Roofers, duct fitters and siding crews fold, straighten and flatten the edges of thin steel sheet on site, often on a ladder with one hand free. They need a straight hand seamer: a plier-like tool with two wide flat jaws that grips the edge of a sheet, so that the user can turn the tool and fold it. Long folds are made in overlapping bites.

The tool must open by itself after each bite, lock shut for the tool pouch and show how deep the sheet sits. It must not score painted sheet. It works daily in rain and dust, and is serviced with ordinary metric spanners.

We expect to sell 30,000 a year at a middle price: cost matters, but the tool must outlast the cheap ones. We have a general hand-tool works with machining, presswork, heat treatment and assembly. Regular suppliers offer castings, forgings, mouldings, springs, turned and headed parts, sintered parts, plating and standard hardware.

| Target | Limit |
|---|---|
| Jaw width | 6 in (152.4 mm), trade size |
| Flange depth | 1¼ in (31.75 mm), readable in ¼ in steps |
| Sheet | steel up to 0.7 mm |
| Clamping force at mid-depth on 0.6 mm sheet, from 300 N at the middle of the hand | at least 0.9 kN |
| Squeeze at the handle ends without lasting bend | 300 N |
| Opening at the front edges | at least 10 mm |
| Gap between the faces, squeezed empty | at most 0.2 mm |
| Effort to close the empty tool, at the middle of the hand | at most 20 N |
| Room for fingers between the shut grips | at least 15 mm |
| Thumb force on the storage lock | at most 10 N |
| Length, shut | at most 220 mm |
| Mass | at most 0.9 kg |

# The design

**What the hand and the sheet ask for**

Folding 0.7 mm steel across the full width takes about 300 MPa × 0.7² / 4 × 152 = 5.6 Nm. That is some 35 N at the hand, so turning the tool is easy. Clamping is the harder job.

With 31.75 mm of flange depth and room for a pivot behind it, the front edge lies 45 mm ahead of the jaw pivot and mid-depth lies 29.1 mm ahead. There are two load cases: 300 N at the middle of the hand for clamping force, and 300 N at the handle ends for strength.

**One pivot or four**

| Layout | Clamping force before friction | What it costs |
|---|---|---|
| Plain pliers, each half one forging, 220 mm long | 300 × 135 / 29.1 = 1.39 kN | A long forging with a 152 mm head. A 175 mm arm of 12 × 10 mm weighs 165 g |
| Short forged jaws, pressed handles bolted rigidly to them | 1.39 kN | A second fixing in each handle to hold the squeeze: five bolts in all |
| Short forged jaws, pressed handles, four pivots | 300 × 85 × 1.54 / 29.1 = 1.35 kN | Four bolts, but three more moving joints |

Force doesn't decide this, because all three pass. I choose the four pivots for making and weight. The forging shrinks to 68 mm long, each handle becomes a pressing of about 70 g, and every bolt is also a joint. The handle pivot gives the spring a home, which the jaw pivot, filled with steel, can't.

I call the pivots P1 (jaw to jaw), P2 and P3 (each jaw to its handle) and P4 (handle to handle). Squeezing spreads P2 and P3, and the jaw tails spread with them. The handles turn 1.38 times as fast as the jaws when open and 1.56 times when shut, so leverage grows towards the bite.

When shut, P4 is still 11.2 mm behind the line from P2 to P3, so the tool can't lock over centre. Putting it 6 mm behind would add leverage, but would raise the load on the link ears from 36 Nm / 11.2 mm = 3.2 kN to 6 kN.

**Loads at the pivots**

With 300 N at 120 mm from P4:

- P2 and P3 carry 3.2 kN.
- P4 carries 3.2 + 0.3 = 3.5 kN.
- The sheet takes 3.2 × 17.5 / 29.1 = 1.9 kN at mid-depth, or 3.2 × 17.5 / 13.25 = 4.2 kN if it is pinched at the rear of the faces.
- P1 carries 3.2 + 1.9 = 5.1 kN, or 7.4 kN in the second case.

**Two jaws from one die**

P1 lies in the plane of the clamping faces, so the empty jaws shut flat. Each jaw has a lobe of half thickness. Turn one jaw over and the lobes lie side by side, so both jaws are the same piece. A three-knuckle hinge would need two different forgings and knuckles only about 4 mm thick in the 12 mm neck.

The plate is 3 mm thick at its rim and about 10 mm at the rear middle, where it bends most. Four notches in each end, 6.35 mm apart, show the depth. The face is plain and ground to spare the paint, but in the model grinding leaves its edges sharp. They need a small radius before release, above all the front one, over which the sheet folds. The heels of the jaws meet at 8.5° a side and end the opening.

**Handles that nest**

Both handles are channels of 2 mm sheet. The jaw tail is 12 mm wide and runs between walls 12.4 mm apart. The lower handle's pivot ears step out by 2.2 mm, so they straddle the upper handle's with 0.2 mm each side.

**Nuts that can't pinch a joint**

Every bolt has a shoulder, and its locknut is tightened against that. At P1 the shank is 13 mm long in a stack of 12.9 mm. At the other three pivots the shoulder seats on the far ear, so the bolt is fast with its handle and the other member turns on plain shank. All heads and nuts take ordinary 8 or 10 mm spanners.

**Opening and locking**

A compression spring between the grips would sit among the fingers. A torsion coil on P4 hides its legs in the channels. It gives 16 Nmm per degree and is wound 34° in the open tool and 59° in the shut one, so its torque rises from 0.54 to 0.94 Nm.

A hook across the handle ends would have to span over 40 mm, right where the hand squeezes. Instead a small strut hangs on P2 and stands on the shank of P3, 28 mm away. The spring tries to bring those two bolts together, with 0.86 Nm / 11.9 mm = 72 N, and the strut blocks it while the front edges are still 2.7 mm apart. A bowed washer holds the strut wherever the thumb leaves it.

**Materials and processes at 30,000 a year**

| Piece | Per tool | Material | Process | What it asks of the shape |
|---|---|---|---|---|
| Jaw | 2 | 42CrMo4, zinc plated | Drop forged, milled, hardened, face ground | 6° draft, round edges, 1 mm of stock on the face |
| Handles | 1 + 1 | C45, chrome plated | Progressive die, then hardened and tempered | One thickness, inside bends of at least 3 mm |
| Latch | 1 | DC01, nickel plated | Progressive die, case hardened | Relief beside the bent tab |
| Bolts | 4 | 23MnB4, zinc plated | Cold headed, thread rolled, hardened, ground | Small heads, no undercut |
| Spring | 1 | Music wire | Coiled, stress relieved | Room to wind tighter |
| Sleeve | 1 | Mild steel tube | Sawn | A plain ring |
| Grip core | 2 | PP | First shot | Even walls, draft |
| Grip skin | 2 | TPE | Second shot, over the core | Edges that end at a step |

Bought: four nylon-insert locknuts with their washers, a thrust washer for P1, and a wave washer and a shim for the latch.

**Putting it together**

1. Set the spring and sleeve in the lower handle and bring in the upper one, spread wide so that the spring is nearly slack. Fit P4 and its nut.
2. Press on the grips from the rear until the barbs catch.
3. Bolt the two jaws together at P1, close the handles a little to wind the spring, and slide the jaw tails into them.
4. Fit P2 with shim, latch and wave washer, then P3, and tighten their nuts.

**Check against the brief**

| Target | Verdict |
|---|---|
| Jaw width | Met: 152.4 mm |
| Flange depth and steps | Met: 31.75 mm, notches every 6.35 mm |
| Sheet to 0.7 mm | To be tested. Turning the tool takes only some 35 N, but a sheet at full depth is pinched first at its inner edge, where the front edges still stand 0.7 × 45 / 13.25 = 2.4 mm apart. If the sheet slips or folds too round, the faces must be relieved towards the rear. To grip 0.7 mm sheet evenly that takes about 0.5 mm between them at the rear edge, so the 0.2 mm gap limit would have to be widened |
| Clamping force 0.9 kN | Met by calculation: about 1.05 kN after the spring and an estimated 18 % pin friction (about 1.5 kN from the handle ends) |
| 300 N at the handle ends | To be tested, with bites at one end of the jaws too. For centred ones, with the sheet loaded at mid-depth, estimated peaks are 720 MPa at the root of the jaw's lobe (yield about 1,250) and 650 MPa in the lower handle's link ears (yield about 1,000) |
| Front opening | Met: 2 × 45 × sin 8.5° = 13.3 mm |
| Face gap 0.2 mm | To be tested with paper across the width |
| Closing effort | Met: 0.94 Nm / 85 mm = 11 N |
| Finger room | Met: 20 mm just behind the hand stop, more further back |
| Thumb force | To be tested; estimated 3 to 5 N |
| Length | Met: 195 mm |
| Mass | Met: about 0.75 kg |
| Marking of paint, rust, wear | To be tested, once the edges of the faces are rounded |
| Middle price | Not costed |

Weak spots:

- Friction in four pivots eats what the linkage gains. Plain pliers of full length would clamp harder.
- P4 has 0.15 mm of play against 0.1 mm elsewhere, because its ears are hardened and plated after reaming.
- The open grips are about 100 mm across at the middle of the hand, a long reach for a small one. This stays open until small hands have tried it. Heels that meet sooner would narrow the grips, as the front opens 3.3 mm more than asked.

**Bites at one end**

A hard bite on one end of the jaws, which overlapping bites will often bring, would twist the necks with 1.9 kN × 70 mm = 133 Nm at mid-depth and more further back, if the bare other ends didn't meet and take their share. On 0.7 mm sheet they meet after a tilt of 0.7 / 146 = 0.0048 rad, and the 0.1 mm of end play at P1 allows 0.1 / 18 = 0.0056 rad across the lobes.

On a flattened hem, 1.4 mm thick, the tilt is 0.0096 rad, and the necks must twist through the remaining 0.004. For two necks of about 12 × 10 mm, each 13 mm long, that takes 80 GPa × 2,000 mm⁴ × 0.004 / 26 mm = 25 Nm, or some 130 MPa of shear in the half-thick lobes. The play and the P1 bolt are the doubtful points, so such a hem must be tested at one end, with 300 N at the handle ends, before release.

design.py (build123d, millimetres) builds the pieces and their assembly, and ends with product, the parts list, where each made piece names the folder of its shop programs. Its other words: bodies: what moves as one, the first standing still; joins: how the copies of a body hold; joints: a tree, each at 0 in the pose drawn; after: joints that move first; holds_by: the pair that keeps a setting, or hand, or load; stops: copies that meet at the end of a range; loops: pins that close a linkage; springs: their two ends; order: each copy with the way it comes from, and how far; show: about six seconds of the product at work; stands: false if it is held, hung or bolted down; in_place: wound, tied or threaded where it sits; yearly: how many are made in a year; spec: the ratings, loads, sizes and flows of such a product.

FILE: design.py
from functools import cache
from itertools import pairwise
from math import acos, atan2, cos, degrees, dist, hypot, pi, radians, sin, sqrt, tan

from build123d import *


# Linkage
JAW_LINK = (17.5, 14.5)  # link pivot on a jaw, from the jaw pivot
HANDLE_LINK = (-8.6, 16.2)  # link pivot on a handle, from the handle pivot
JAW_OPEN = 8.5  # angle of each jaw from the middle line
JAW_LATCHED = 1.7  # the same when the latch holds the tool nearly shut
PIVOT_HOLE, LINK_HOLE, PLAY = 8, 6.5, 0.1  # reamed holes on ground shanks, oiled
PIVOT_THREAD, LINK_THREAD = 6, 5  # ISO metric M6 and M5
EAR_PLAY = 0.15  # of the handle bolt in ears that are hardened and plated after reaming
SIDE_PLAY = 0.2  # at each pressed wall; no nut draws it in
TILT, RISE = 21.7, 25

# Jaw: its pivot is the origin, its clamping face is z = 0
JAW_WIDTH, JAW_DEPTH, JAW_FRONT = 152.4, 31.75, -45
JAW_REAR = JAW_FRONT + JAW_DEPTH
RIM, RIM_R, CORNER_R = 3, 0.8, 2
FRONT_SLOPE, END_SLOPE = 12.5, 6  # facets of the back
NOTCHES, NOTCH_PITCH, NOTCH_R, NOTCH_DEPTH = 4, 6.35, 1.3, 1
NECK, NECK_SLOPE, NECK_R, ROOT_R = 12, 19, 3, 3
NECK_ROOT = JAW_REAR + 0.5
LOBE_R, RECESS_R, TAIL_R = 9, 10.75, 5.5
FLOOR_R, RECESS_LEAN = 1.5, 27  # the recess has a round floor corner, and opens forward, away from the root of the lobe
TAIL_TIP = (JAW_LINK[0] + TAIL_R, JAW_LINK[1])
HEEL = 14.5  # this far behind the pivot the heels meet and end the opening
RUNOUT_X, RUNOUT_R, RUNOUT_DEPTH = -11.75, 4, 0.2  # blend from the ground clamping face into the lobe
DRAFT, FACE_STOCK, NECK_STOCK = 6, 1, 1.4  # of the forging

# Handle: its pivot is the origin, the grip lies along x
SHEET = 2
HALF = NECK / 2 + SIDE_PLAY + SHEET
PIVOT_EAR_R, LINK_EAR_R = 8.5, 6
JOGGLE, JOGGLE_R, JOGGLE_SLOPE = SHEET + SIDE_PLAY, 12.7, 40
JOGGLE_BEND_R = 1.5 * SHEET  # the least that C45 strip takes
SOCKET = 117
TANG = SOCKET - 0.5  # a knock on the grip bottoms it
BACK_START, VALLEY, EAR_ROOT_R = (-3.5, 21), (-7, 9.8), 2  # inside corners above and below the link ear
EDGE = [(12.3, 4.7), (SOCKET, 5.8)]  # free edge of the walls
CHANNEL = [(-20, HALF, 29.5, 3.5), (15, HALF, 22.2, 7.2),  # x, half width, height and radius of the back; the link ears stay flat
           (27, HALF - 0.12, 19.6, 7.1), (35, HALF - 0.2, 18.5, 7), (SOCKET, HALF - 1, 14, 6.2)]  # tapered in the grip
BARBS, BARB_FIRST, BARB_PITCH = 3, 31, 9  # on each free edge; they catch in windows of the grip core
BARB_HEIGHT, BARB_LAND, BARB_LENGTH, BARB_PLAY = 0.5, 1, 4.5, 0.3

# Grip: x, half width, belly, back, fullness of the back, height of the hand stop over the back
HAND_STOP_X = 45
GRIP = [(11, 13, 1.5, 32.5, 2.5, 0), (21, 12.5, 1.5, 29, 2.5, 0), (29, 12, 1.5, 26, 2.3, 0), (35, 12, 1.5, 24, 2.1, 0.5),
        (38.5, 12, 1.5, 23.5, 2.1, 2), (41, 12, 1.5, 23, 2.2, 6.5), (43, 12, 1.5, 22.5, 2.4, 12.5),
        (HAND_STOP_X, 12, 1.5, 22, 2.6, 15), (47, 12, 1.5, 21.5, 2.7, 12.5), (48.5, 12, 1.5, 21, 2.8, 6.5),
        (50.5, 12, 1.5, 21, 2.9, 2), (56, 12, 1.5, 20.5, 3, 0), (80, 11.5, 1.5, 19.5, 3.2, 0), (106, 11.5, 1.5, 18.5, 3.2, 0),
        (114, 11, 2.5, 18, 3.2, 0), (119, 10, 4, 17.5, 3.1, 0), (122.5, 8, 5.5, 16.5, 3, 0), (124.5, 5, 7.5, 15, 2.8, 0),
        (125, 2.5, 10, 13, 2.5, 0)]
HAND_STOP_FORM = (0.5, 0.032, 0.2)  # fullness, lean and rake that each mm of its height adds
WIDEST, BELLY_FULLNESS, GRIP_DRAFT = 11.5, 5, 0.04
GRIP_FRONT, COLLAR, COLLAR_LEAN, COLLAR_R = 22.5, 4, 12, 1
SKIN_EDGE = [(57.5, 0), (59, 5), (62, 9), (71, 11), (82, 11), (99, 10), (109, 11), (117.5, 14.5), (122.5, 21)]
RIB_FIRST, RIB_PITCH, RIB_WIDTH, RIB_LEAN, GROOVE, GROOVE_DEPTH = 58, 6, 4, 20, 0.9, 0.6
RIB_FEET = [11, 12, 12.5, 12.5, 12.5, 12, 11.5, 11.5, 12.5, 14.5]  # each rib ends this high on the sides
SKIN, GRIP_TIGHT = 1.5, 0.05
FIN = [(16, 4, 14), (33, 1.6, 7)]  # height, thickness and width of the core inside the hand stop
WINDOW_FLOOR = 5  # the windows come in from both sides, to this far from the middle
POCKET = (11, 6, 4.5)  # cores out the end of the grip

# Latch: its pivot is the origin, it hangs along -y
LATCH_SHEET, LATCH_BEND_R = 1.5, 0.8
LATCH_PARKED = 11.5  # angle in front of the line through the link pivots
LATCH_FREE, LATCH_OVER = 1.4, 3.5  # angles from there to the shut tool's jaw bolt, and behind that line when latched
TAB_FACE, TAB_FROM, TAB_TO, TAB_HEIGHT, RELIEF = -4.7, -11.5, -23, 6.5, 1.6  # the tab ends clear of the keeper's head
TAB_BEND = LATCH_SHEET + LATCH_BEND_R
LATCH_FRONT = [(-2.5, 7), (-5.7, -1.5), (-6.3, TAB_FROM + RELIEF)]
LATCH_REAR = [(0.8, -21), (2.6, -13), (8.5, 5)]  # a full waist that stops on the lower handle's pivot ear
LATCH_FOOT = [(-3.6, -24), (-4.5, -25.4), (1.5, -25.4)]  # the keeper's seat is sunk in it
LATCH_EYE = LINK_HOLE + PLAY

# Bore, outside, thickness
WASHER_M5, WASHER_M6 = (5.3, 10, 1), (6.4, 12, 1.6)  # ISO 7089
THRUST_WASHER = (8, 14, 1)  # DIN 988, under the jaw bolt's head
SHIM = (6.5, 9.5, 0.5)  # between the latch and its bolt's head, so that the latch passes under the keeper's head
WAVE_WASHER = (6.7, 11, 0.3)  # a light bowed spring behind the latch
WAVE_FREE, WAVE_GAP = 1.35, 0.9  # its free and its fitted height, at which it presses with 50 N
SLEEVE = (8.6, 11, NECK)  # guides the coil

# Thread, across flats, height of the hexagon, overall height
NUT_M5, NUT_M6 = (LINK_THREAD, 8, 4.7, 6.2), (PIVOT_THREAD, 10, 5.2, 7)  # nylon-insert nuts as stocked

# Shoulder bolts: across flats, head height, diameter and length of the shank, thread, length beyond the shoulder.
# Each nut is tightened against its shoulder. The jaw bolt's clamps only its washer, and leaves the lobes PLAY;
# the others also clamp the far ear of their handle, where the bolt's end is still plain, so that the bolt can't turn in the ears.
PIVOT_HEAD, LINK_HEAD = (10, 4), (8, 3)
KEEPER = WAVE_GAP + LATCH_SHEET + SHIM[2]  # bare shank between a link bolt's head and the near ear
JAW_BOLT = (*PIVOT_HEAD, PIVOT_HOLE - PLAY, THRUST_WASHER[2] + NECK, PIVOT_THREAD, 9.5)
HANDLE_BOLT = (*PIVOT_HEAD, PIVOT_HOLE - EAR_PLAY, 2 * (HALF + JOGGLE) - SHEET, PIVOT_THREAD, 11.5)
LINK_BOLT = (*LINK_HEAD, LINK_HOLE - PLAY, KEEPER + 2 * HALF - SHEET, LINK_THREAD, 10)
HEAD_R, HEAD_CHAMFER = 0.6, 0.11  # times the size across flats

# Opening spring
WIRE, COIL_R, COILS, COIL_PITCH = 2, 7.25, 3, 2.2
LEG, LEG_RISE, PRELOAD = 38, 11.2, 34


def polar(r, angle):
    return Vector(r, 0).rotate(Axis.Z, angle)


def slope(angle):
    return tan(radians(angle))


def linkage(jaw_angle):
    """The link pivot, the x of the handle pivot and the angle of a handle, for the angle of a jaw."""
    link = Vector(JAW_LINK).rotate(Axis.Z, -jaw_angle)
    behind = sqrt(hypot(*HANDLE_LINK) ** 2 - link.Y ** 2)
    return link, link.X + behind, degrees(atan2(link.Y, -behind) - atan2(*HANDLE_LINK[::-1]))


LINK, HANDLE_X, HANDLE_OPEN = linkage(JAW_OPEN)
SHUT, HELD = (2 * (HANDLE_OPEN - linkage(angle)[2]) for angle in (0, JAW_LATCHED))
LATCH_REACH, LATCH_SWING = 2 * linkage(JAW_LATCHED)[0].Y, LATCH_PARKED + HELD / 2 + LATCH_OVER
LEG_ANGLE = HANDLE_OPEN + LEG_RISE
WRAP = 360 * COILS + 180 - 2 * LEG_ANGLE
EDGE_WAY = (Vector(EDGE[1]) - EDGE[0]).normalized()
BARB_ROOTS = [Vector(EDGE[0]) + EDGE_WAY * (BARB_FIRST - EDGE[0][0] + k * BARB_PITCH) for k in range(BARBS)]
COLLAR_FACE = Plane((GRIP_FRONT, 0, 0), z_dir=(1, 0, slope(COLLAR_LEAN)))


def forged_neck():
    """Lobe, heel and tail, drafted both ways from a parting that climbs to the tip of the tail."""
    link, heel = Vector(JAW_LINK), Vector(HEEL, NECK_R).rotate(Axis.Z, JAW_OPEN)
    lobe, tail, floor, reach = LOBE_R - NECK_R, TAIL_R - NECK_R, NECK_R - FACE_STOCK, heel - link
    top = link + polar(tail, 90 + NECK_SLOPE)
    under = link + polar(tail, degrees(atan2(reach.Y, reach.X) + acos(tail / reach.length)))
    root, throat = top - polar(34, NECK_SLOPE), (-sqrt(lobe ** 2 - floor ** 2), floor)
    half = NECK / 2 + NECK_STOCK - NECK_R
    with BuildPart() as neck:
        with BuildSketch(Plane.XZ) as side:
            with BuildLine():
                Polyline(top, root, (root.X, floor), throat)
                ThreePointArc(throat, (0, -lobe), (lobe, 0))
                TangentArc((lobe, 0), heel, tangent=(0, 1))
                Line(heel, under)
                ThreePointArc(under, link + (tail, 0), top)
            make_face()
            fillet(side.vertices().sort_by_distance(throat)[0], NECK_R + ROOT_R)
        extrude(amount=NECK, both=True)
        with BuildSketch(Plane.YZ.offset(JAW_REAR)):
            Polygon((half, 0), (0, half / slope(DRAFT)), (-half, 0), (0, -half / slope(DRAFT)), align=None)
        extrude(amount=50, dir=(TAIL_TIP[0] - JAW_REAR, 0, TAIL_TIP[1]), both=True, mode=Mode.INTERSECT)
        offset(amount=NECK_R)  # to full size, with every edge round
    return neck.part


@cache
def jaw_forging():
    """The jaw as it leaves the dies, with stock on the clamping face and on the flanks of the neck."""
    neck = forged_neck()
    with BuildPart() as forging:
        with BuildSketch() as plan:
            with Locations((JAW_FRONT, 0)):
                Rectangle(JAW_DEPTH, JAW_WIDTH, align=(Align.MIN, Align.CENTER))
                Rectangle(JAW_DEPTH + 2 * ROOT_R, NECK + 0.5, align=(Align.MIN, Align.CENTER))
            fillet(plan.vertices().sort_by_distance((JAW_REAR, 0))[2:], CORNER_R)
            fillet(plan.vertices().sort_by_distance((JAW_REAR, 0))[:2], ROOT_R)
            offset(amount=-RIM_R)
        extrude(amount=10, both=True, taper=DRAFT)
        split(bisect_by=Plane.XY.offset(RIM_R - FACE_STOCK))
        split(bisect_by=Plane((JAW_FRONT, 0, RIM - RIM_R), z_dir=(slope(FRONT_SLOPE), 0, -1)))
        for side in (1, -1):
            split(bisect_by=Plane((0, side * JAW_WIDTH / 2, RIM - RIM_R), z_dir=(0, -side * slope(END_SLOPE), -1)))
            with Locations([(JAW_FRONT + NOTCH_PITCH * (k + 1), side * (JAW_WIDTH / 2 + NOTCH_R - NOTCH_DEPTH)) for k in range(NOTCHES)]):
                Cone(NOTCH_R + RIM_R - RIM * slope(DRAFT), NOTCH_R + RIM_R + RIM * slope(DRAFT), 2 * RIM, mode=Mode.SUBTRACT)
        offset(amount=RIM_R)  # to full size, with every edge round
        add(neck)
    return forging.part


def recess():
    """The room for the other jaw's lobe."""
    with BuildPart() as room:
        with BuildSketch(Plane.XZ.offset(-PLAY / 2)):
            SlotCenterPoint(polar(RECESS_R, -90 - RECESS_LEAN), (0, 0), 2 * RECESS_R)
        extrude(amount=NECK)
        fillet(room.edges().group_by(Axis.Y)[-1], FLOOR_R)
    return room.part


def make_jaw():
    forging, room = jaw_forging(), recess()
    with BuildPart() as jaw:
        add(forging)
        with BuildSketch(Plane.XZ):  # clamping face with its run-out, pivot holes
            with Locations((RUNOUT_X, 0)):
                Rectangle(2 * JAW_DEPTH, LOBE_R, align=Align.MAX)
            with Locations((RUNOUT_X, RUNOUT_DEPTH - LOBE_R)):
                SlotOverall(2 * LOBE_R, 2 * RUNOUT_R, rotation=90)
            Circle(PIVOT_HOLE / 2)
            with Locations(JAW_LINK):
                Circle(LINK_HOLE / 2)
        extrude(amount=JAW_WIDTH, both=True, mode=Mode.SUBTRACT)
        with BuildSketch():  # flanks of the neck
            with Locations((NECK_ROOT, NECK / 2)):
                RectangleRounded(50, 20, ROOT_R, align=Align.MIN)
            mirror(about=Plane.XZ)
        extrude(amount=30, both=True, mode=Mode.SUBTRACT)
        add(room, mode=Mode.SUBTRACT)
    return jaw.part


@cache
def channel(inset, joggled=False):
    """All that lies inside the handle's outer face, less inset; it runs on past the free edges."""
    with BuildPart() as form:
        for x, half, back, radius in CHANNEL:
            with BuildSketch(Plane.YZ.offset(x)) as section:
                with Locations((0, -20)):
                    Rectangle(2 * (half - inset), back - inset + 20, align=(Align.CENTER, Align.MIN))
                fillet(section.vertices().group_by(Axis.Y)[-1], radius - inset)
        loft(ruled=True)
        if joggled:
            foot = JOGGLE_R - inset * slope(JOGGLE_SLOPE / 2)
            with BuildSketch(Plane.XZ.offset(HALF - inset)), Locations((0, -15)):
                SlotCenterToCenter(30, 2 * foot, rotation=90)
            mirror(extrude(amount=JOGGLE, taper=90 - JOGGLE_SLOPE), about=Plane.XZ)
            split(bisect_by=Plane.XY.offset(-18))
            for out, radius in ((HALF, JOGGLE_BEND_R + inset), (HALF + JOGGLE, JOGGLE_BEND_R + SHEET - inset)):
                level = [e for e in form.edges() if abs(abs(e.center().Y) - out + inset) < 0.01]
                fillet([e for e in level if hypot(e.center().X, e.center().Z) < 17], radius)
    return form.part


@cache
def handle_outline():
    ear, start = Vector(HANDLE_LINK), Vector(BACK_START) + polar(10, 77)
    with BuildSketch() as outline:
        Polygon(start, BACK_START, ear + polar(LINK_EAR_R, 70), ear + polar(LINK_EAR_R, -100), VALLEY,
                polar(PIVOT_EAR_R, 170), polar(PIVOT_EAR_R, -28), *EDGE, (SOCKET, start.Y), align=None)
        split(bisect_by=Plane.YZ.offset(TANG), keep=Keep.BOTTOM)
        for corner, radius in ((BACK_START, EAR_ROOT_R), (VALLEY, EAR_ROOT_R), (EDGE[0], 4), (EDGE[1], 1.5)):
            fillet(outline.vertices().sort_by_distance(corner)[0], radius)
        Circle(PIVOT_EAR_R)
        with Locations(ear):
            Circle(LINK_EAR_R)
        with Locations(BARB_ROOTS):
            Polygon((0, SHEET), (0, -BARB_HEIGHT), (BARB_LAND, -BARB_HEIGHT), EDGE_WAY * BARB_LENGTH, align=None)
    return outline.sketch


def ear_holes(joggled):
    """For each bolt: where and which way it enters, and the holes in the near and the far ear. Its shoulder seats round a small hole."""
    inward = Vector(0, -1 if joggled else 1, 0)
    return [(-inward * (HALF + joggled * JOGGLE), inward, PIVOT_HOLE, PIVOT_THREAD + PLAY if joggled else PIVOT_HOLE),
            (Plane.XZ.from_local_coords(HANDLE_LINK) - inward * HALF, inward, LINK_HOLE, LINK_THREAD + PLAY)]


def handle(joggled):
    outside, inside, outline = channel(0, joggled), channel(SHEET, joggled), handle_outline()
    with BuildPart() as pressing:
        add(outside)
        add(inside, mode=Mode.SUBTRACT)
        with BuildSketch(Plane.XZ):
            add(outline)
        extrude(amount=2 * HALF, both=True, mode=Mode.INTERSECT)
        for mouth, inward, *sizes in ear_holes(joggled):
            for size, depth in zip(sizes, (HALF, 3 * HALF)):
                with BuildSketch(Plane(mouth - inward, z_dir=inward)):
                    Circle(size / 2)
                extrude(amount=depth, mode=Mode.SUBTRACT)
    return pressing.part


def make_upper_handle():
    return handle(joggled=False)


def make_lower_handle():
    """Its pivot ears step outward to straddle the upper handle."""
    return handle(joggled=True)


def quarter(x, half, crown, fullness, lean=0, rake=0):
    """A quarter of a section of the grip, from its widest line to the parting: a superellipse that leans in and rakes back."""
    turns = [pi * k / 12 for k in range(7)]
    unit = [polar((cos(t) ** fullness + sin(t) ** fullness) ** (-1 / fullness), degrees(t)) for t in turns]
    points = [Vector(x + rake * sin(p.Y * pi / 2) ** 2, half * p.X * (1 - lean * p.Y ** 2),
                     WIDEST + (crown - WIDEST) * p.Y * (1 - GRIP_DRAFT * p.X)) for p in unit]
    return Edge.make_spline(points, [(0, 0, points[1].Z - WIDEST), points[-1] - points[-2]], parameters=list(range(7)), scale=False)


def even(rows, count=40):
    """Rows at even steps, on curves that pass through the given ones and never overshoot them."""
    steps = [dist(a, b) for a, b in pairwise(rows)]
    rates = [[(v - u) / h for u, v in zip(a, b)] for (a, b), h in zip(pairwise(rows), steps)]
    slopes = [rates[0], *([2 * p * q / (p + q) if p * q > 0 else 0 for p, q in zip(a, b)] for a, b in pairwise(rates)), rates[-1]]
    for i in range(count):
        s, k = i * sum(steps) / (count - 1), 0
        while k < len(steps) - 1 and s > steps[k]:
            s, k = s - steps[k], k + 1
        t = s / steps[k]
        yield [a + t * t * (3 - 2 * t) * (b - a) + s * (1 - t) * ((1 - t) * p - t * q)
               for a, b, p, q in zip(*rows[k:k + 2], *slopes[k:k + 2])]


@cache
def grip_body(inset=0, hand_stop=True):
    """The hand stop narrows to a square tip, and its ridge runs forward as it fades into the sides."""
    sections = []
    for x, half, belly, back, fullness, stop in even([(*row[:5], row[5] * hand_stop) for row in GRIP]):
        squarer, lean, rake = (stop * rate for rate in HAND_STOP_FORM)
        x, half = x * (1 - inset / GRIP[-1][0]) - rake, half - inset
        shapes = [(back + stop - inset, fullness + squarer, lean, rake), (belly + inset, BELLY_FULLNESS)]
        if back - belly > 3 * inset:
            sections.append(Wire([quarter(x, side, *shape) for side in (half, -half) for shape in shapes]))
    return Solid.make_loft(sections)


@cache
def skin_zone():
    """Where the soft skin covers the core: right round behind the collar, then along the back. It widens outward for draft."""
    with BuildPart() as zone:
        for y, grow in ((-15, 0.3), (0, 0), (15, 0.3)):
            edge, front = [(x + grow, z) for x, z in SKIN_EDGE], Vector(GRIP_FRONT + COLLAR - grow, 0)
            with BuildSketch(Plane.XZ.offset(y)):
                with BuildLine():
                    Spline(edge)
                    Polyline(edge[-1], front + polar(50, 90 + COLLAR_LEAN), front, edge[0])
                make_face()
        loft(ruled=True)
    return zone.part


@cache
def under_skin():
    """The core where the skin covers it, with a fin that stiffens the hand stop and windows for the barbs."""
    body = grip_body(SKIN, hand_stop=False)
    with BuildPart() as under:
        for z, thick, wide in FIN:
            with BuildSketch(Plane((HAND_STOP_X, 0, z))):
                Ellipse(thick / 2, wide / 2)
        loft()
        add(body)
        with BuildSketch(Plane.XZ.offset(15)), Locations([root + Vector(BARB_LENGTH / 2, 2 * BARB_PLAY) for root in BARB_ROOTS]):
            Rectangle(BARB_LENGTH + 3 * BARB_PLAY, 6, align=(Align.CENTER, Align.MAX))
        mirror(extrude(amount=-(15 - WINDOW_FLOOR), taper=1, mode=Mode.SUBTRACT), about=Plane.XZ, mode=Mode.SUBTRACT)
    return under.part


@cache
def socket():
    """The room for the handle, GRIP_TIGHT small all round."""
    form = channel(GRIP_TIGHT)
    (x0, z0), (_, z1) = EDGE
    with BuildPart() as room:
        add(form)
        split(bisect_by=Plane((x0, 0, z0 + GRIP_TIGHT), z_dir=(-EDGE_WAY.Y, 0, EDGE_WAY.X)))
        with BuildSketch(Plane.YZ.offset(SOCKET)), Locations((0, (z1 + CHANNEL[-1][2]) / 2)):
            SlotOverall(*POCKET[:2])
        extrude(amount=POCKET[2], taper=5)
    return room.part


@cache
def grooves():
    """A groove round each of the ribs that cross the back."""
    floor, up = grip_body(GROOVE_DEPTH), polar(15, 90 + RIB_LEAN)
    with BuildPart() as cut:
        with BuildSketch(Plane.XZ):
            with Locations([(RIB_FIRST + k * RIB_PITCH, foot) for k, foot in enumerate(RIB_FEET)]):
                Polygon((0, 0), (RIB_WIDTH, 0), up + (RIB_WIDTH, 0), up, align=None)
            offset(amount=-GROOVE, mode=Mode.SUBTRACT)
        extrude(amount=15, both=True)
        add(floor, mode=Mode.SUBTRACT)
    return cut.part


def make_grip_core():
    outer, inner, zone, room = grip_body(), under_skin(), skin_zone(), socket()
    with BuildPart() as core:
        add(outer)
        add(zone, mode=Mode.SUBTRACT)
        add(inner)
        split(bisect_by=COLLAR_FACE)
        fillet(core.faces().sort_by(Axis.X)[0].edges(), COLLAR_R)
        add(room, mode=Mode.SUBTRACT)
    return core.part


def make_grip_skin():
    """Soft elastomer that cushions the palm and keeps the hand from slipping. It fills the windows, where the barbs press into it."""
    outer, inner, zone, cut, room = grip_body(), under_skin(), skin_zone(), grooves(), socket()
    with BuildPart() as skin:
        add(outer)
        add(zone, mode=Mode.INTERSECT)
        add(inner, mode=Mode.SUBTRACT)
        add(cut, mode=Mode.SUBTRACT)
        add(room, mode=Mode.SUBTRACT)
    return skin.part

@cache
def latch_outlines():
    """The flat of the latch up to its bend, and the thumb tab beyond the bend (x is its height)."""
    bend = TAB_FACE + TAB_BEND
    with BuildSketch() as flat:
        with BuildLine():
            Polyline((bend, TAB_FROM), (bend, TAB_TO), *LATCH_FOOT)
            TangentArc(LATCH_REAR[0], LATCH_FOOT[-1], tangent=(-0.17, -1))
            ThreePointArc(LATCH_REAR)
            Line(LATCH_REAR[-1], LATCH_FRONT[0])
            ThreePointArc(LATCH_FRONT)
            Line(LATCH_FRONT[-1], (bend, TAB_FROM + RELIEF))
            TangentArc((bend, TAB_FROM + RELIEF), (bend, TAB_FROM), tangent=(1, 0))
        make_face()
        with Locations(polar(LATCH_REACH, -90 - LATCH_OVER)):
            Circle((LINK_HOLE - PLAY) / 2, mode=Mode.SUBTRACT)
        for corner, radius in zip((LATCH_FRONT[0], LATCH_FRONT[-1], LATCH_REAR[-1], *LATCH_FOOT), (2, 1, 0.8, 2, 0.3, 0.5)):
            fillet(flat.vertices().sort_by_distance(corner)[0], radius)
        Circle(LATCH_EYE / 2, mode=Mode.SUBTRACT)
    with BuildSketch() as tab:
        with BuildLine():
            Bezier((TAB_BEND, TAB_FROM), (TAB_HEIGHT, TAB_FROM - 2), (TAB_HEIGHT + 3, TAB_TO), (TAB_BEND, TAB_TO))
            Line((TAB_BEND, TAB_TO), (TAB_BEND, TAB_FROM))
        make_face()
    return flat.sketch, tab.sketch


def make_latch():
    """A strut between the link bolts: while its seat stands on the keeper, the spring can't bring them together."""
    flat, tab = latch_outlines()
    with BuildPart() as latch:
        extrude(flat, LATCH_SHEET, dir=(0, 0, 1))
        with BuildSketch(Plane.YZ.offset(TAB_FACE + TAB_BEND)), Locations((TAB_TO, 0)):
            Rectangle(TAB_FROM - TAB_TO, LATCH_SHEET, align=Align.MIN)
        revolve(axis=Axis((TAB_FACE + TAB_BEND, 0, TAB_BEND), (0, 1, 0)), revolution_arc=90)
        with BuildSketch(Plane.ZY.offset(-TAB_FACE)):
            add(tab)
        extrude(amount=LATCH_SHEET, dir=(1, 0, 0))
    return latch.part


def hexagon(flats, height, both_ends=False):
    """A hexagon with chamfered corners, standing on z = 0."""
    with BuildPart() as head:
        Cylinder(HEAD_R * flats, height, align=(Align.CENTER, Align.CENTER, Align.MIN))
        rims = head.edges().filter_by(GeomType.CIRCLE).sort_by(Axis.Z)
        chamfer(rims if both_ends else rims[-1], HEAD_CHAMFER * flats)
        with BuildSketch():
            RegularPolygon(flats / 2, 6, major_radius=False)
        extrude(amount=height, mode=Mode.INTERSECT)
    return head.part


def shoulder_bolt(flats, height, shank, length, thread, beyond):
    head = hexagon(flats, height)
    with BuildPart() as bolt:
        add(head)
        for size, reach in ((shank, length), (thread, length + beyond)):
            Cylinder(size / 2, reach, align=(Align.CENTER, Align.CENTER, Align.MAX))
        chamfer(bolt.edges().sort_by(Axis.Z)[0], 0.6)
    return bolt.part


def make_jaw_bolt():
    return shoulder_bolt(*JAW_BOLT)


def make_handle_bolt():
    return shoulder_bolt(*HANDLE_BOLT)


def make_link_bolt():
    """Its shank carries the latch on the upper handle, and is the latch's keeper on the lower one."""
    return shoulder_bolt(*LINK_BOLT)


@cache
def spring_path():
    height = COIL_PITCH * WRAP / 360
    coil = Rot(0, 0, 90 + LEG_ANGLE) * Helix(COIL_PITCH, height, COIL_R, center=(0, 0, -height / 2))
    return Wire([Line(coil @ 0 + polar(LEG, LEG_ANGLE), coil @ 0), coil, Line(coil @ 1, coil @ 1 + polar(LEG, -LEG_ANGLE))])


def make_spring():
    """The tip of each leg bears inside the back of a handle; squeezing winds the coil tighter."""
    path = spring_path()
    with BuildPart() as spring:
        with BuildSketch(Plane(path @ 0, z_dir=path % 0)):
            Circle(WIRE / 2)
        sweep(path=path, is_frenet=True)
    return spring.part


def ring(bore, outside, thickness):
    with BuildPart() as washer:
        with BuildSketch():
            Circle(outside / 2)
            Circle(bore / 2, mode=Mode.SUBTRACT)
        extrude(amount=thickness)
    return washer.part


def make_sleeve():
    return ring(*SLEEVE)


def make_wave_washer():
    """As fitted: its rim bears on the handle, and its crown on the latch."""
    bore, outside, thickness = WAVE_WASHER
    plan, bow = ring(bore, outside, WAVE_FREE), WAVE_GAP - thickness
    radius = outside ** 2 / (8 * bow) + bow / 2
    with BuildPart() as washer:
        with BuildSketch(Plane.XZ), Locations((0, bow - radius)):
            Circle(radius + thickness)
            Circle(radius, mode=Mode.SUBTRACT)
        extrude(amount=outside, both=True)
        with Locations((0, 0, -thickness)):
            add(plan, mode=Mode.INTERSECT)
    return washer.part


def make_locknut(thread, flats, height, overall):
    body = hexagon(flats, height, both_ends=True)
    with BuildPart() as nut:
        add(body)
        with Locations((0, 0, (height + overall) / 2)):
            Cylinder(0.47 * flats, overall - height)
        fillet(nut.edges().sort_by(Axis.Z)[-1], 0.1 * flats)
        Hole(thread / 2)
    return nut.part


STAND, FLIP = Pos(0, 0, RISE) * Rot(0, -TILT, 0), Rot(180, 0, 0)
UPPER_JAW, LOWER_JAW = (STAND * side * Rot(0, JAW_OPEN, 0) for side in (Pos(), FLIP))
UPPER, LOWER = (STAND * side * Pos(HANDLE_X, 0, 0) * Rot(0, -HANDLE_OPEN, 0) for side in (Pos(), FLIP))
JAW_PIVOT, UPPER_LINK, LOWER_LINK, HANDLE_PIVOT = (0, 0), (LINK.X, LINK.Y), (LINK.X, -LINK.Y), (HANDLE_X, 0)
HEAD_SIDE, NUT_SIDE = [0, -1, 0], [0, 1, 0]


def near(pivot, out=0, turn=0):
    """A place on a pivot's axis, on the side of the bolt heads."""
    return STAND * Pos(pivot[0], -out, pivot[1]) * Rot(90, 0, turn)


def far(pivot, out):
    """A place on a pivot's axis, on the side of the nuts."""
    return near(pivot, -out) * FLIP


def at(place, *point):
    return (place * Pos(*point)).position


def way(place, *direction):
    return at(place, *direction) - at(place)


if __name__ == "__main__":
    jaw, core, skin, link_bolt = make_jaw(), make_grip_core(), make_grip_skin(), make_link_bolt()
    pivots, links = [(JAW_PIVOT, NECK / 2), (HANDLE_PIVOT, HALF + JOGGLE)], [UPPER_LINK, LOWER_LINK]
    assembly = Compound(children=[
        *[place * jaw for place in (UPPER_JAW, LOWER_JAW)],  # Jaw
        UPPER * make_upper_handle(),  # Upper handle-1
        LOWER * make_lower_handle(),  # Lower handle-1
        *[place * core for place in (UPPER, LOWER)],  # Grip core
        *[place * skin for place in (UPPER, LOWER)],  # Grip skin
        near(HANDLE_PIVOT) * make_spring(),  # Spring-1
        far(HANDLE_PIVOT, -SLEEVE[2] / 2) * make_sleeve(),  # Sleeve-1
        near(UPPER_LINK, HALF + WAVE_GAP, -LATCH_PARKED) * make_latch(),  # Latch-1
        near(UPPER_LINK, HALF) * make_wave_washer(),  # Wave washer-1
        near(UPPER_LINK, HALF + KEEPER - SHIM[2]) * ring(*SHIM),  # Shim-1
        near(JAW_PIVOT, NECK / 2) * ring(*THRUST_WASHER),  # Thrust washer-1
        near(JAW_PIVOT, NECK / 2 + THRUST_WASHER[2], -3) * make_jaw_bolt(),  # Jaw bolt-1
        near(HANDLE_PIVOT, HALF + JOGGLE, 30) * make_handle_bolt(),  # Handle bolt-1
        *[near(link, HALF + KEEPER, turn) * link_bolt for link, turn in zip(links, (40, 0))],  # Link bolt
        *[far(pivot, out) * ring(*WASHER_M6) for pivot, out in pivots],  # Washer M6
        *[far(pivot, out + WASHER_M6[2]) * make_locknut(*NUT_M6) for pivot, out in pivots],  # Locknut M6
        *[far(link, HALF) * ring(*WASHER_M5) for link in links],  # Washer M5
        *[far(link, HALF + WASHER_M5[2]) * make_locknut(*NUT_M5) for link in links],  # Locknut M5
    ])

product = {
    "name": "Compound-lever hand seamer",
    "yearly": 30000,
    "pieces": {
        "Jaw": {"folder": "jaw", "material": "alloy steel 42CrMo4", "finish": "zinc steel"},
        "Upper handle": {"folder": "upper_handle", "material": "steel C45", "finish": "chrome"},
        "Lower handle": {"folder": "lower_handle", "material": "steel C45", "finish": "chrome"},
        "Grip core": {"folder": "grip_core", "material": "PP", "finish": "#fccb1e plastic"},
        "Grip skin": {"folder": "grip_skin", "material": "TPE", "finish": "#2e2e2e plastic"},
        "Spring": {"folder": "spring", "material": "spring steel", "finish": "blackened steel"},  # stress-relieved, phosphated music wire
        "Sleeve": {"folder": "sleeve", "material": "mild steel S235", "finish": "blackened steel"},
        "Latch": {"folder": "latch", "material": "steel DC01", "finish": "nickel"},
        "Jaw bolt": {"folder": "jaw_bolt", "material": "bolt steel 23MnB4", "finish": "zinc steel"},
        "Handle bolt": {"folder": "handle_bolt", "material": "bolt steel 23MnB4", "finish": "zinc steel"},
        "Link bolt": {"folder": "link_bolt", "material": "bolt steel 23MnB4", "finish": "zinc steel"},
        "Wave washer": {"bought": f"wave washer 6.7x11x0.3, free height {WAVE_FREE}", "material": "stainless spring steel 301", "grams": 0.15},
        "Shim": {"bought": "shim washer 6.5x9.5x0.5", "material": "stainless steel 304", "grams": 0.15},
        "Thrust washer": {"bought": "shim washer DIN 988 8x14x1", "material": "steel", "finish": "zinc steel", "grams": 0.8},
        "Washer M6": {"bought": "ISO7089 M6"},
        "Washer M5": {"bought": "ISO7089 M5"},
        "Locknut M6": {"bought": "ISO7040 M6"},
        "Locknut M5": {"bought": "ISO7040 M5"},
    },
    "bodies": {
        "lower handle": ["Lower handle-1", "Grip core-2", "Grip skin-2"],
        "upper handle": ["Upper handle-1", "Grip core-1", "Grip skin-1", "Link bolt-1", "Shim-1", "Wave washer-1", "Washer M5-1", "Locknut M5-1"],
        "lower jaw": ["Jaw-2"],
        "upper jaw": ["Jaw-1", "Jaw bolt-1", "Thrust washer-1", "Washer M6-1", "Locknut M6-1"],
        "latch": ["Latch-1"],
    },
    "joins": [["Grip core-1", "Upper handle-1", "press"], ["Grip core-2", "Lower handle-1", "press"],  # the taper
              ["Grip core-1", "Upper handle-1", "snap"], ["Grip core-2", "Lower handle-1", "snap"],  # the barbs
              ["Grip skin-1", "Grip core-1", "overmould"], ["Grip skin-2", "Grip core-2", "overmould"]],
    "joints": [
        {"name": "squeeze", "type": "hinge", "on": "lower handle", "moves": "upper handle", "at": at(near(HANDLE_PIVOT)),
         "axis": NUT_SIDE, "range": [0, SHUT]},  # latched, it opens only to HELD, where Link bolt-2 meets Latch-1
        {"name": "link", "type": "hinge", "on": "lower handle", "moves": "lower jaw", "at": at(near(LOWER_LINK)),
         "axis": NUT_SIDE, "range": [0, SHUT / 2 + JAW_OPEN]},
        {"name": "bite", "type": "hinge", "on": "lower jaw", "moves": "upper jaw", "at": at(near(JAW_PIVOT)),
         "axis": HEAD_SIDE, "range": [0, 2 * JAW_OPEN]},
        {"name": "latch", "type": "hinge", "on": "upper handle", "moves": "latch", "at": at(near(UPPER_LINK, HALF + WAVE_GAP)),
         "axis": HEAD_SIDE, "range": [-LATCH_FREE, LATCH_SWING], "holds_by": ["Wave washer-1", "Latch-1"],
         "after": {"squeeze": SHUT}},  # on the open tool it can swing further forward
    ],
    "loops": [{"between": ["upper jaw", "upper handle"], "at": at(near(UPPER_LINK)), "axis": NUT_SIDE}],
    "stops": [{"joint": "squeeze", "at": 0, "between": ["Jaw-1", "Jaw-2"]},  # heels
              {"joint": "squeeze", "at": SHUT, "between": ["Jaw-1", "Jaw-2"]},  # clamping faces
              {"joint": "latch", "at": -LATCH_FREE, "between": ["Latch-1", "Jaw bolt-1"]},
              {"joint": "latch", "at": LATCH_SWING, "between": ["Latch-1", "Lower handle-1"]}],
    "springs": [{"copy": "Spring-1", "from": ["upper handle", at(near(HANDLE_PIVOT), spring_path() @ 0)],
                 "to": ["lower handle", at(near(HANDLE_PIVOT), spring_path() @ 1)]}],
    "order": [
        {"put": ["Lower handle-1"]},
        {"group": "coil", "steps": [{"put": ["Spring-1"]}, {"put": ["Sleeve-1"], "from": HEAD_SIDE, "travel": 15}]},
        {"put": ["@coil"], "from": way(LOWER, 0, 0, -1), "travel": 40},
        {"put": ["Upper handle-1"], "from": way(UPPER, 0, 0, 1), "travel": 40},  # the handles are joined spread wider, with the spring nearly slack
        {"put": ["Handle bolt-1"], "from": HEAD_SIDE, "travel": 40},
        {"put": ["Washer M6-2"], "from": NUT_SIDE, "travel": 15},
        {"put": ["Locknut M6-2"], "from": NUT_SIDE, "travel": 25},
        *[step for k, place in ((1, UPPER), (2, LOWER)) for step in (
            {"group": f"grip {k}", "steps": [{"put": [f"Grip core-{k}"]},
                                             {"put": [f"Grip skin-{k}"], "in_place": "poured"}]},  # injected round the core
            {"put": [f"@grip {k}"], "from": way(place, 1, 0, 0), "travel": TANG})],
        {"group": "head", "steps": [
            {"put": ["Jaw-2"]},
            {"put": ["Jaw-1"], "from": way(STAND, 0, 0, 1), "travel": 30},
            {"put": ["Thrust washer-1"], "from": HEAD_SIDE, "travel": 80},
            {"put": ["Jaw bolt-1"], "from": HEAD_SIDE, "travel": 100},
            {"put": ["Washer M6-1"], "from": NUT_SIDE, "travel": 80},
            {"put": ["Locknut M6-1"], "from": NUT_SIDE, "travel": 90}]},
        {"put": ["@head"], "from": way(STAND, -1, 0, 0), "travel": 40},
        {"group": "catch", "steps": [{"put": ["Link bolt-1"]},
                                     *[{"put": [copy], "from": NUT_SIDE, "travel": 35} for copy in ("Shim-1", "Latch-1", "Wave washer-1")]]},
        {"put": ["@catch"], "from": HEAD_SIDE, "travel": 50},
        {"put": ["Link bolt-2"], "from": HEAD_SIDE, "travel": 50},
        {"put": ["Washer M5-1", "Washer M5-2"], "from": NUT_SIDE, "travel": 15},
        {"put": ["Locknut M5-1", "Locknut M5-2"], "from": NUT_SIDE, "travel": 25},
    ],
    "show": [{"move": {"squeeze": SHUT}, "seconds": 1},
             {"move": {"squeeze": 0}, "seconds": 0.7},
             {"move": {"squeeze": SHUT}, "seconds": 1},
             {"move": {"latch": LATCH_SWING}, "seconds": 0.8},
             {"move": {"squeeze": HELD}, "seconds": 0.6},
             {"move": {"squeeze": SHUT}, "seconds": 0.4},
             {"move": {"latch": 0}, "seconds": 0.7},
             {"move": {"squeeze": 0}, "seconds": 0.8}],
    "stands": False,
    "spec": {"size": [None, JAW_WIDTH, None], "grams": 750,
             "work": [{"drive": "squeeze", "by": "hand", "out": "bite", "travel": 2 * JAW_OPEN,
                       "newtons": -1500 * (JAW_FRONT + JAW_REAR) / 2}],  # 1.5 kN at mid-depth
             "loads": [{"joint": "squeeze", "newtons": 300}]},
}
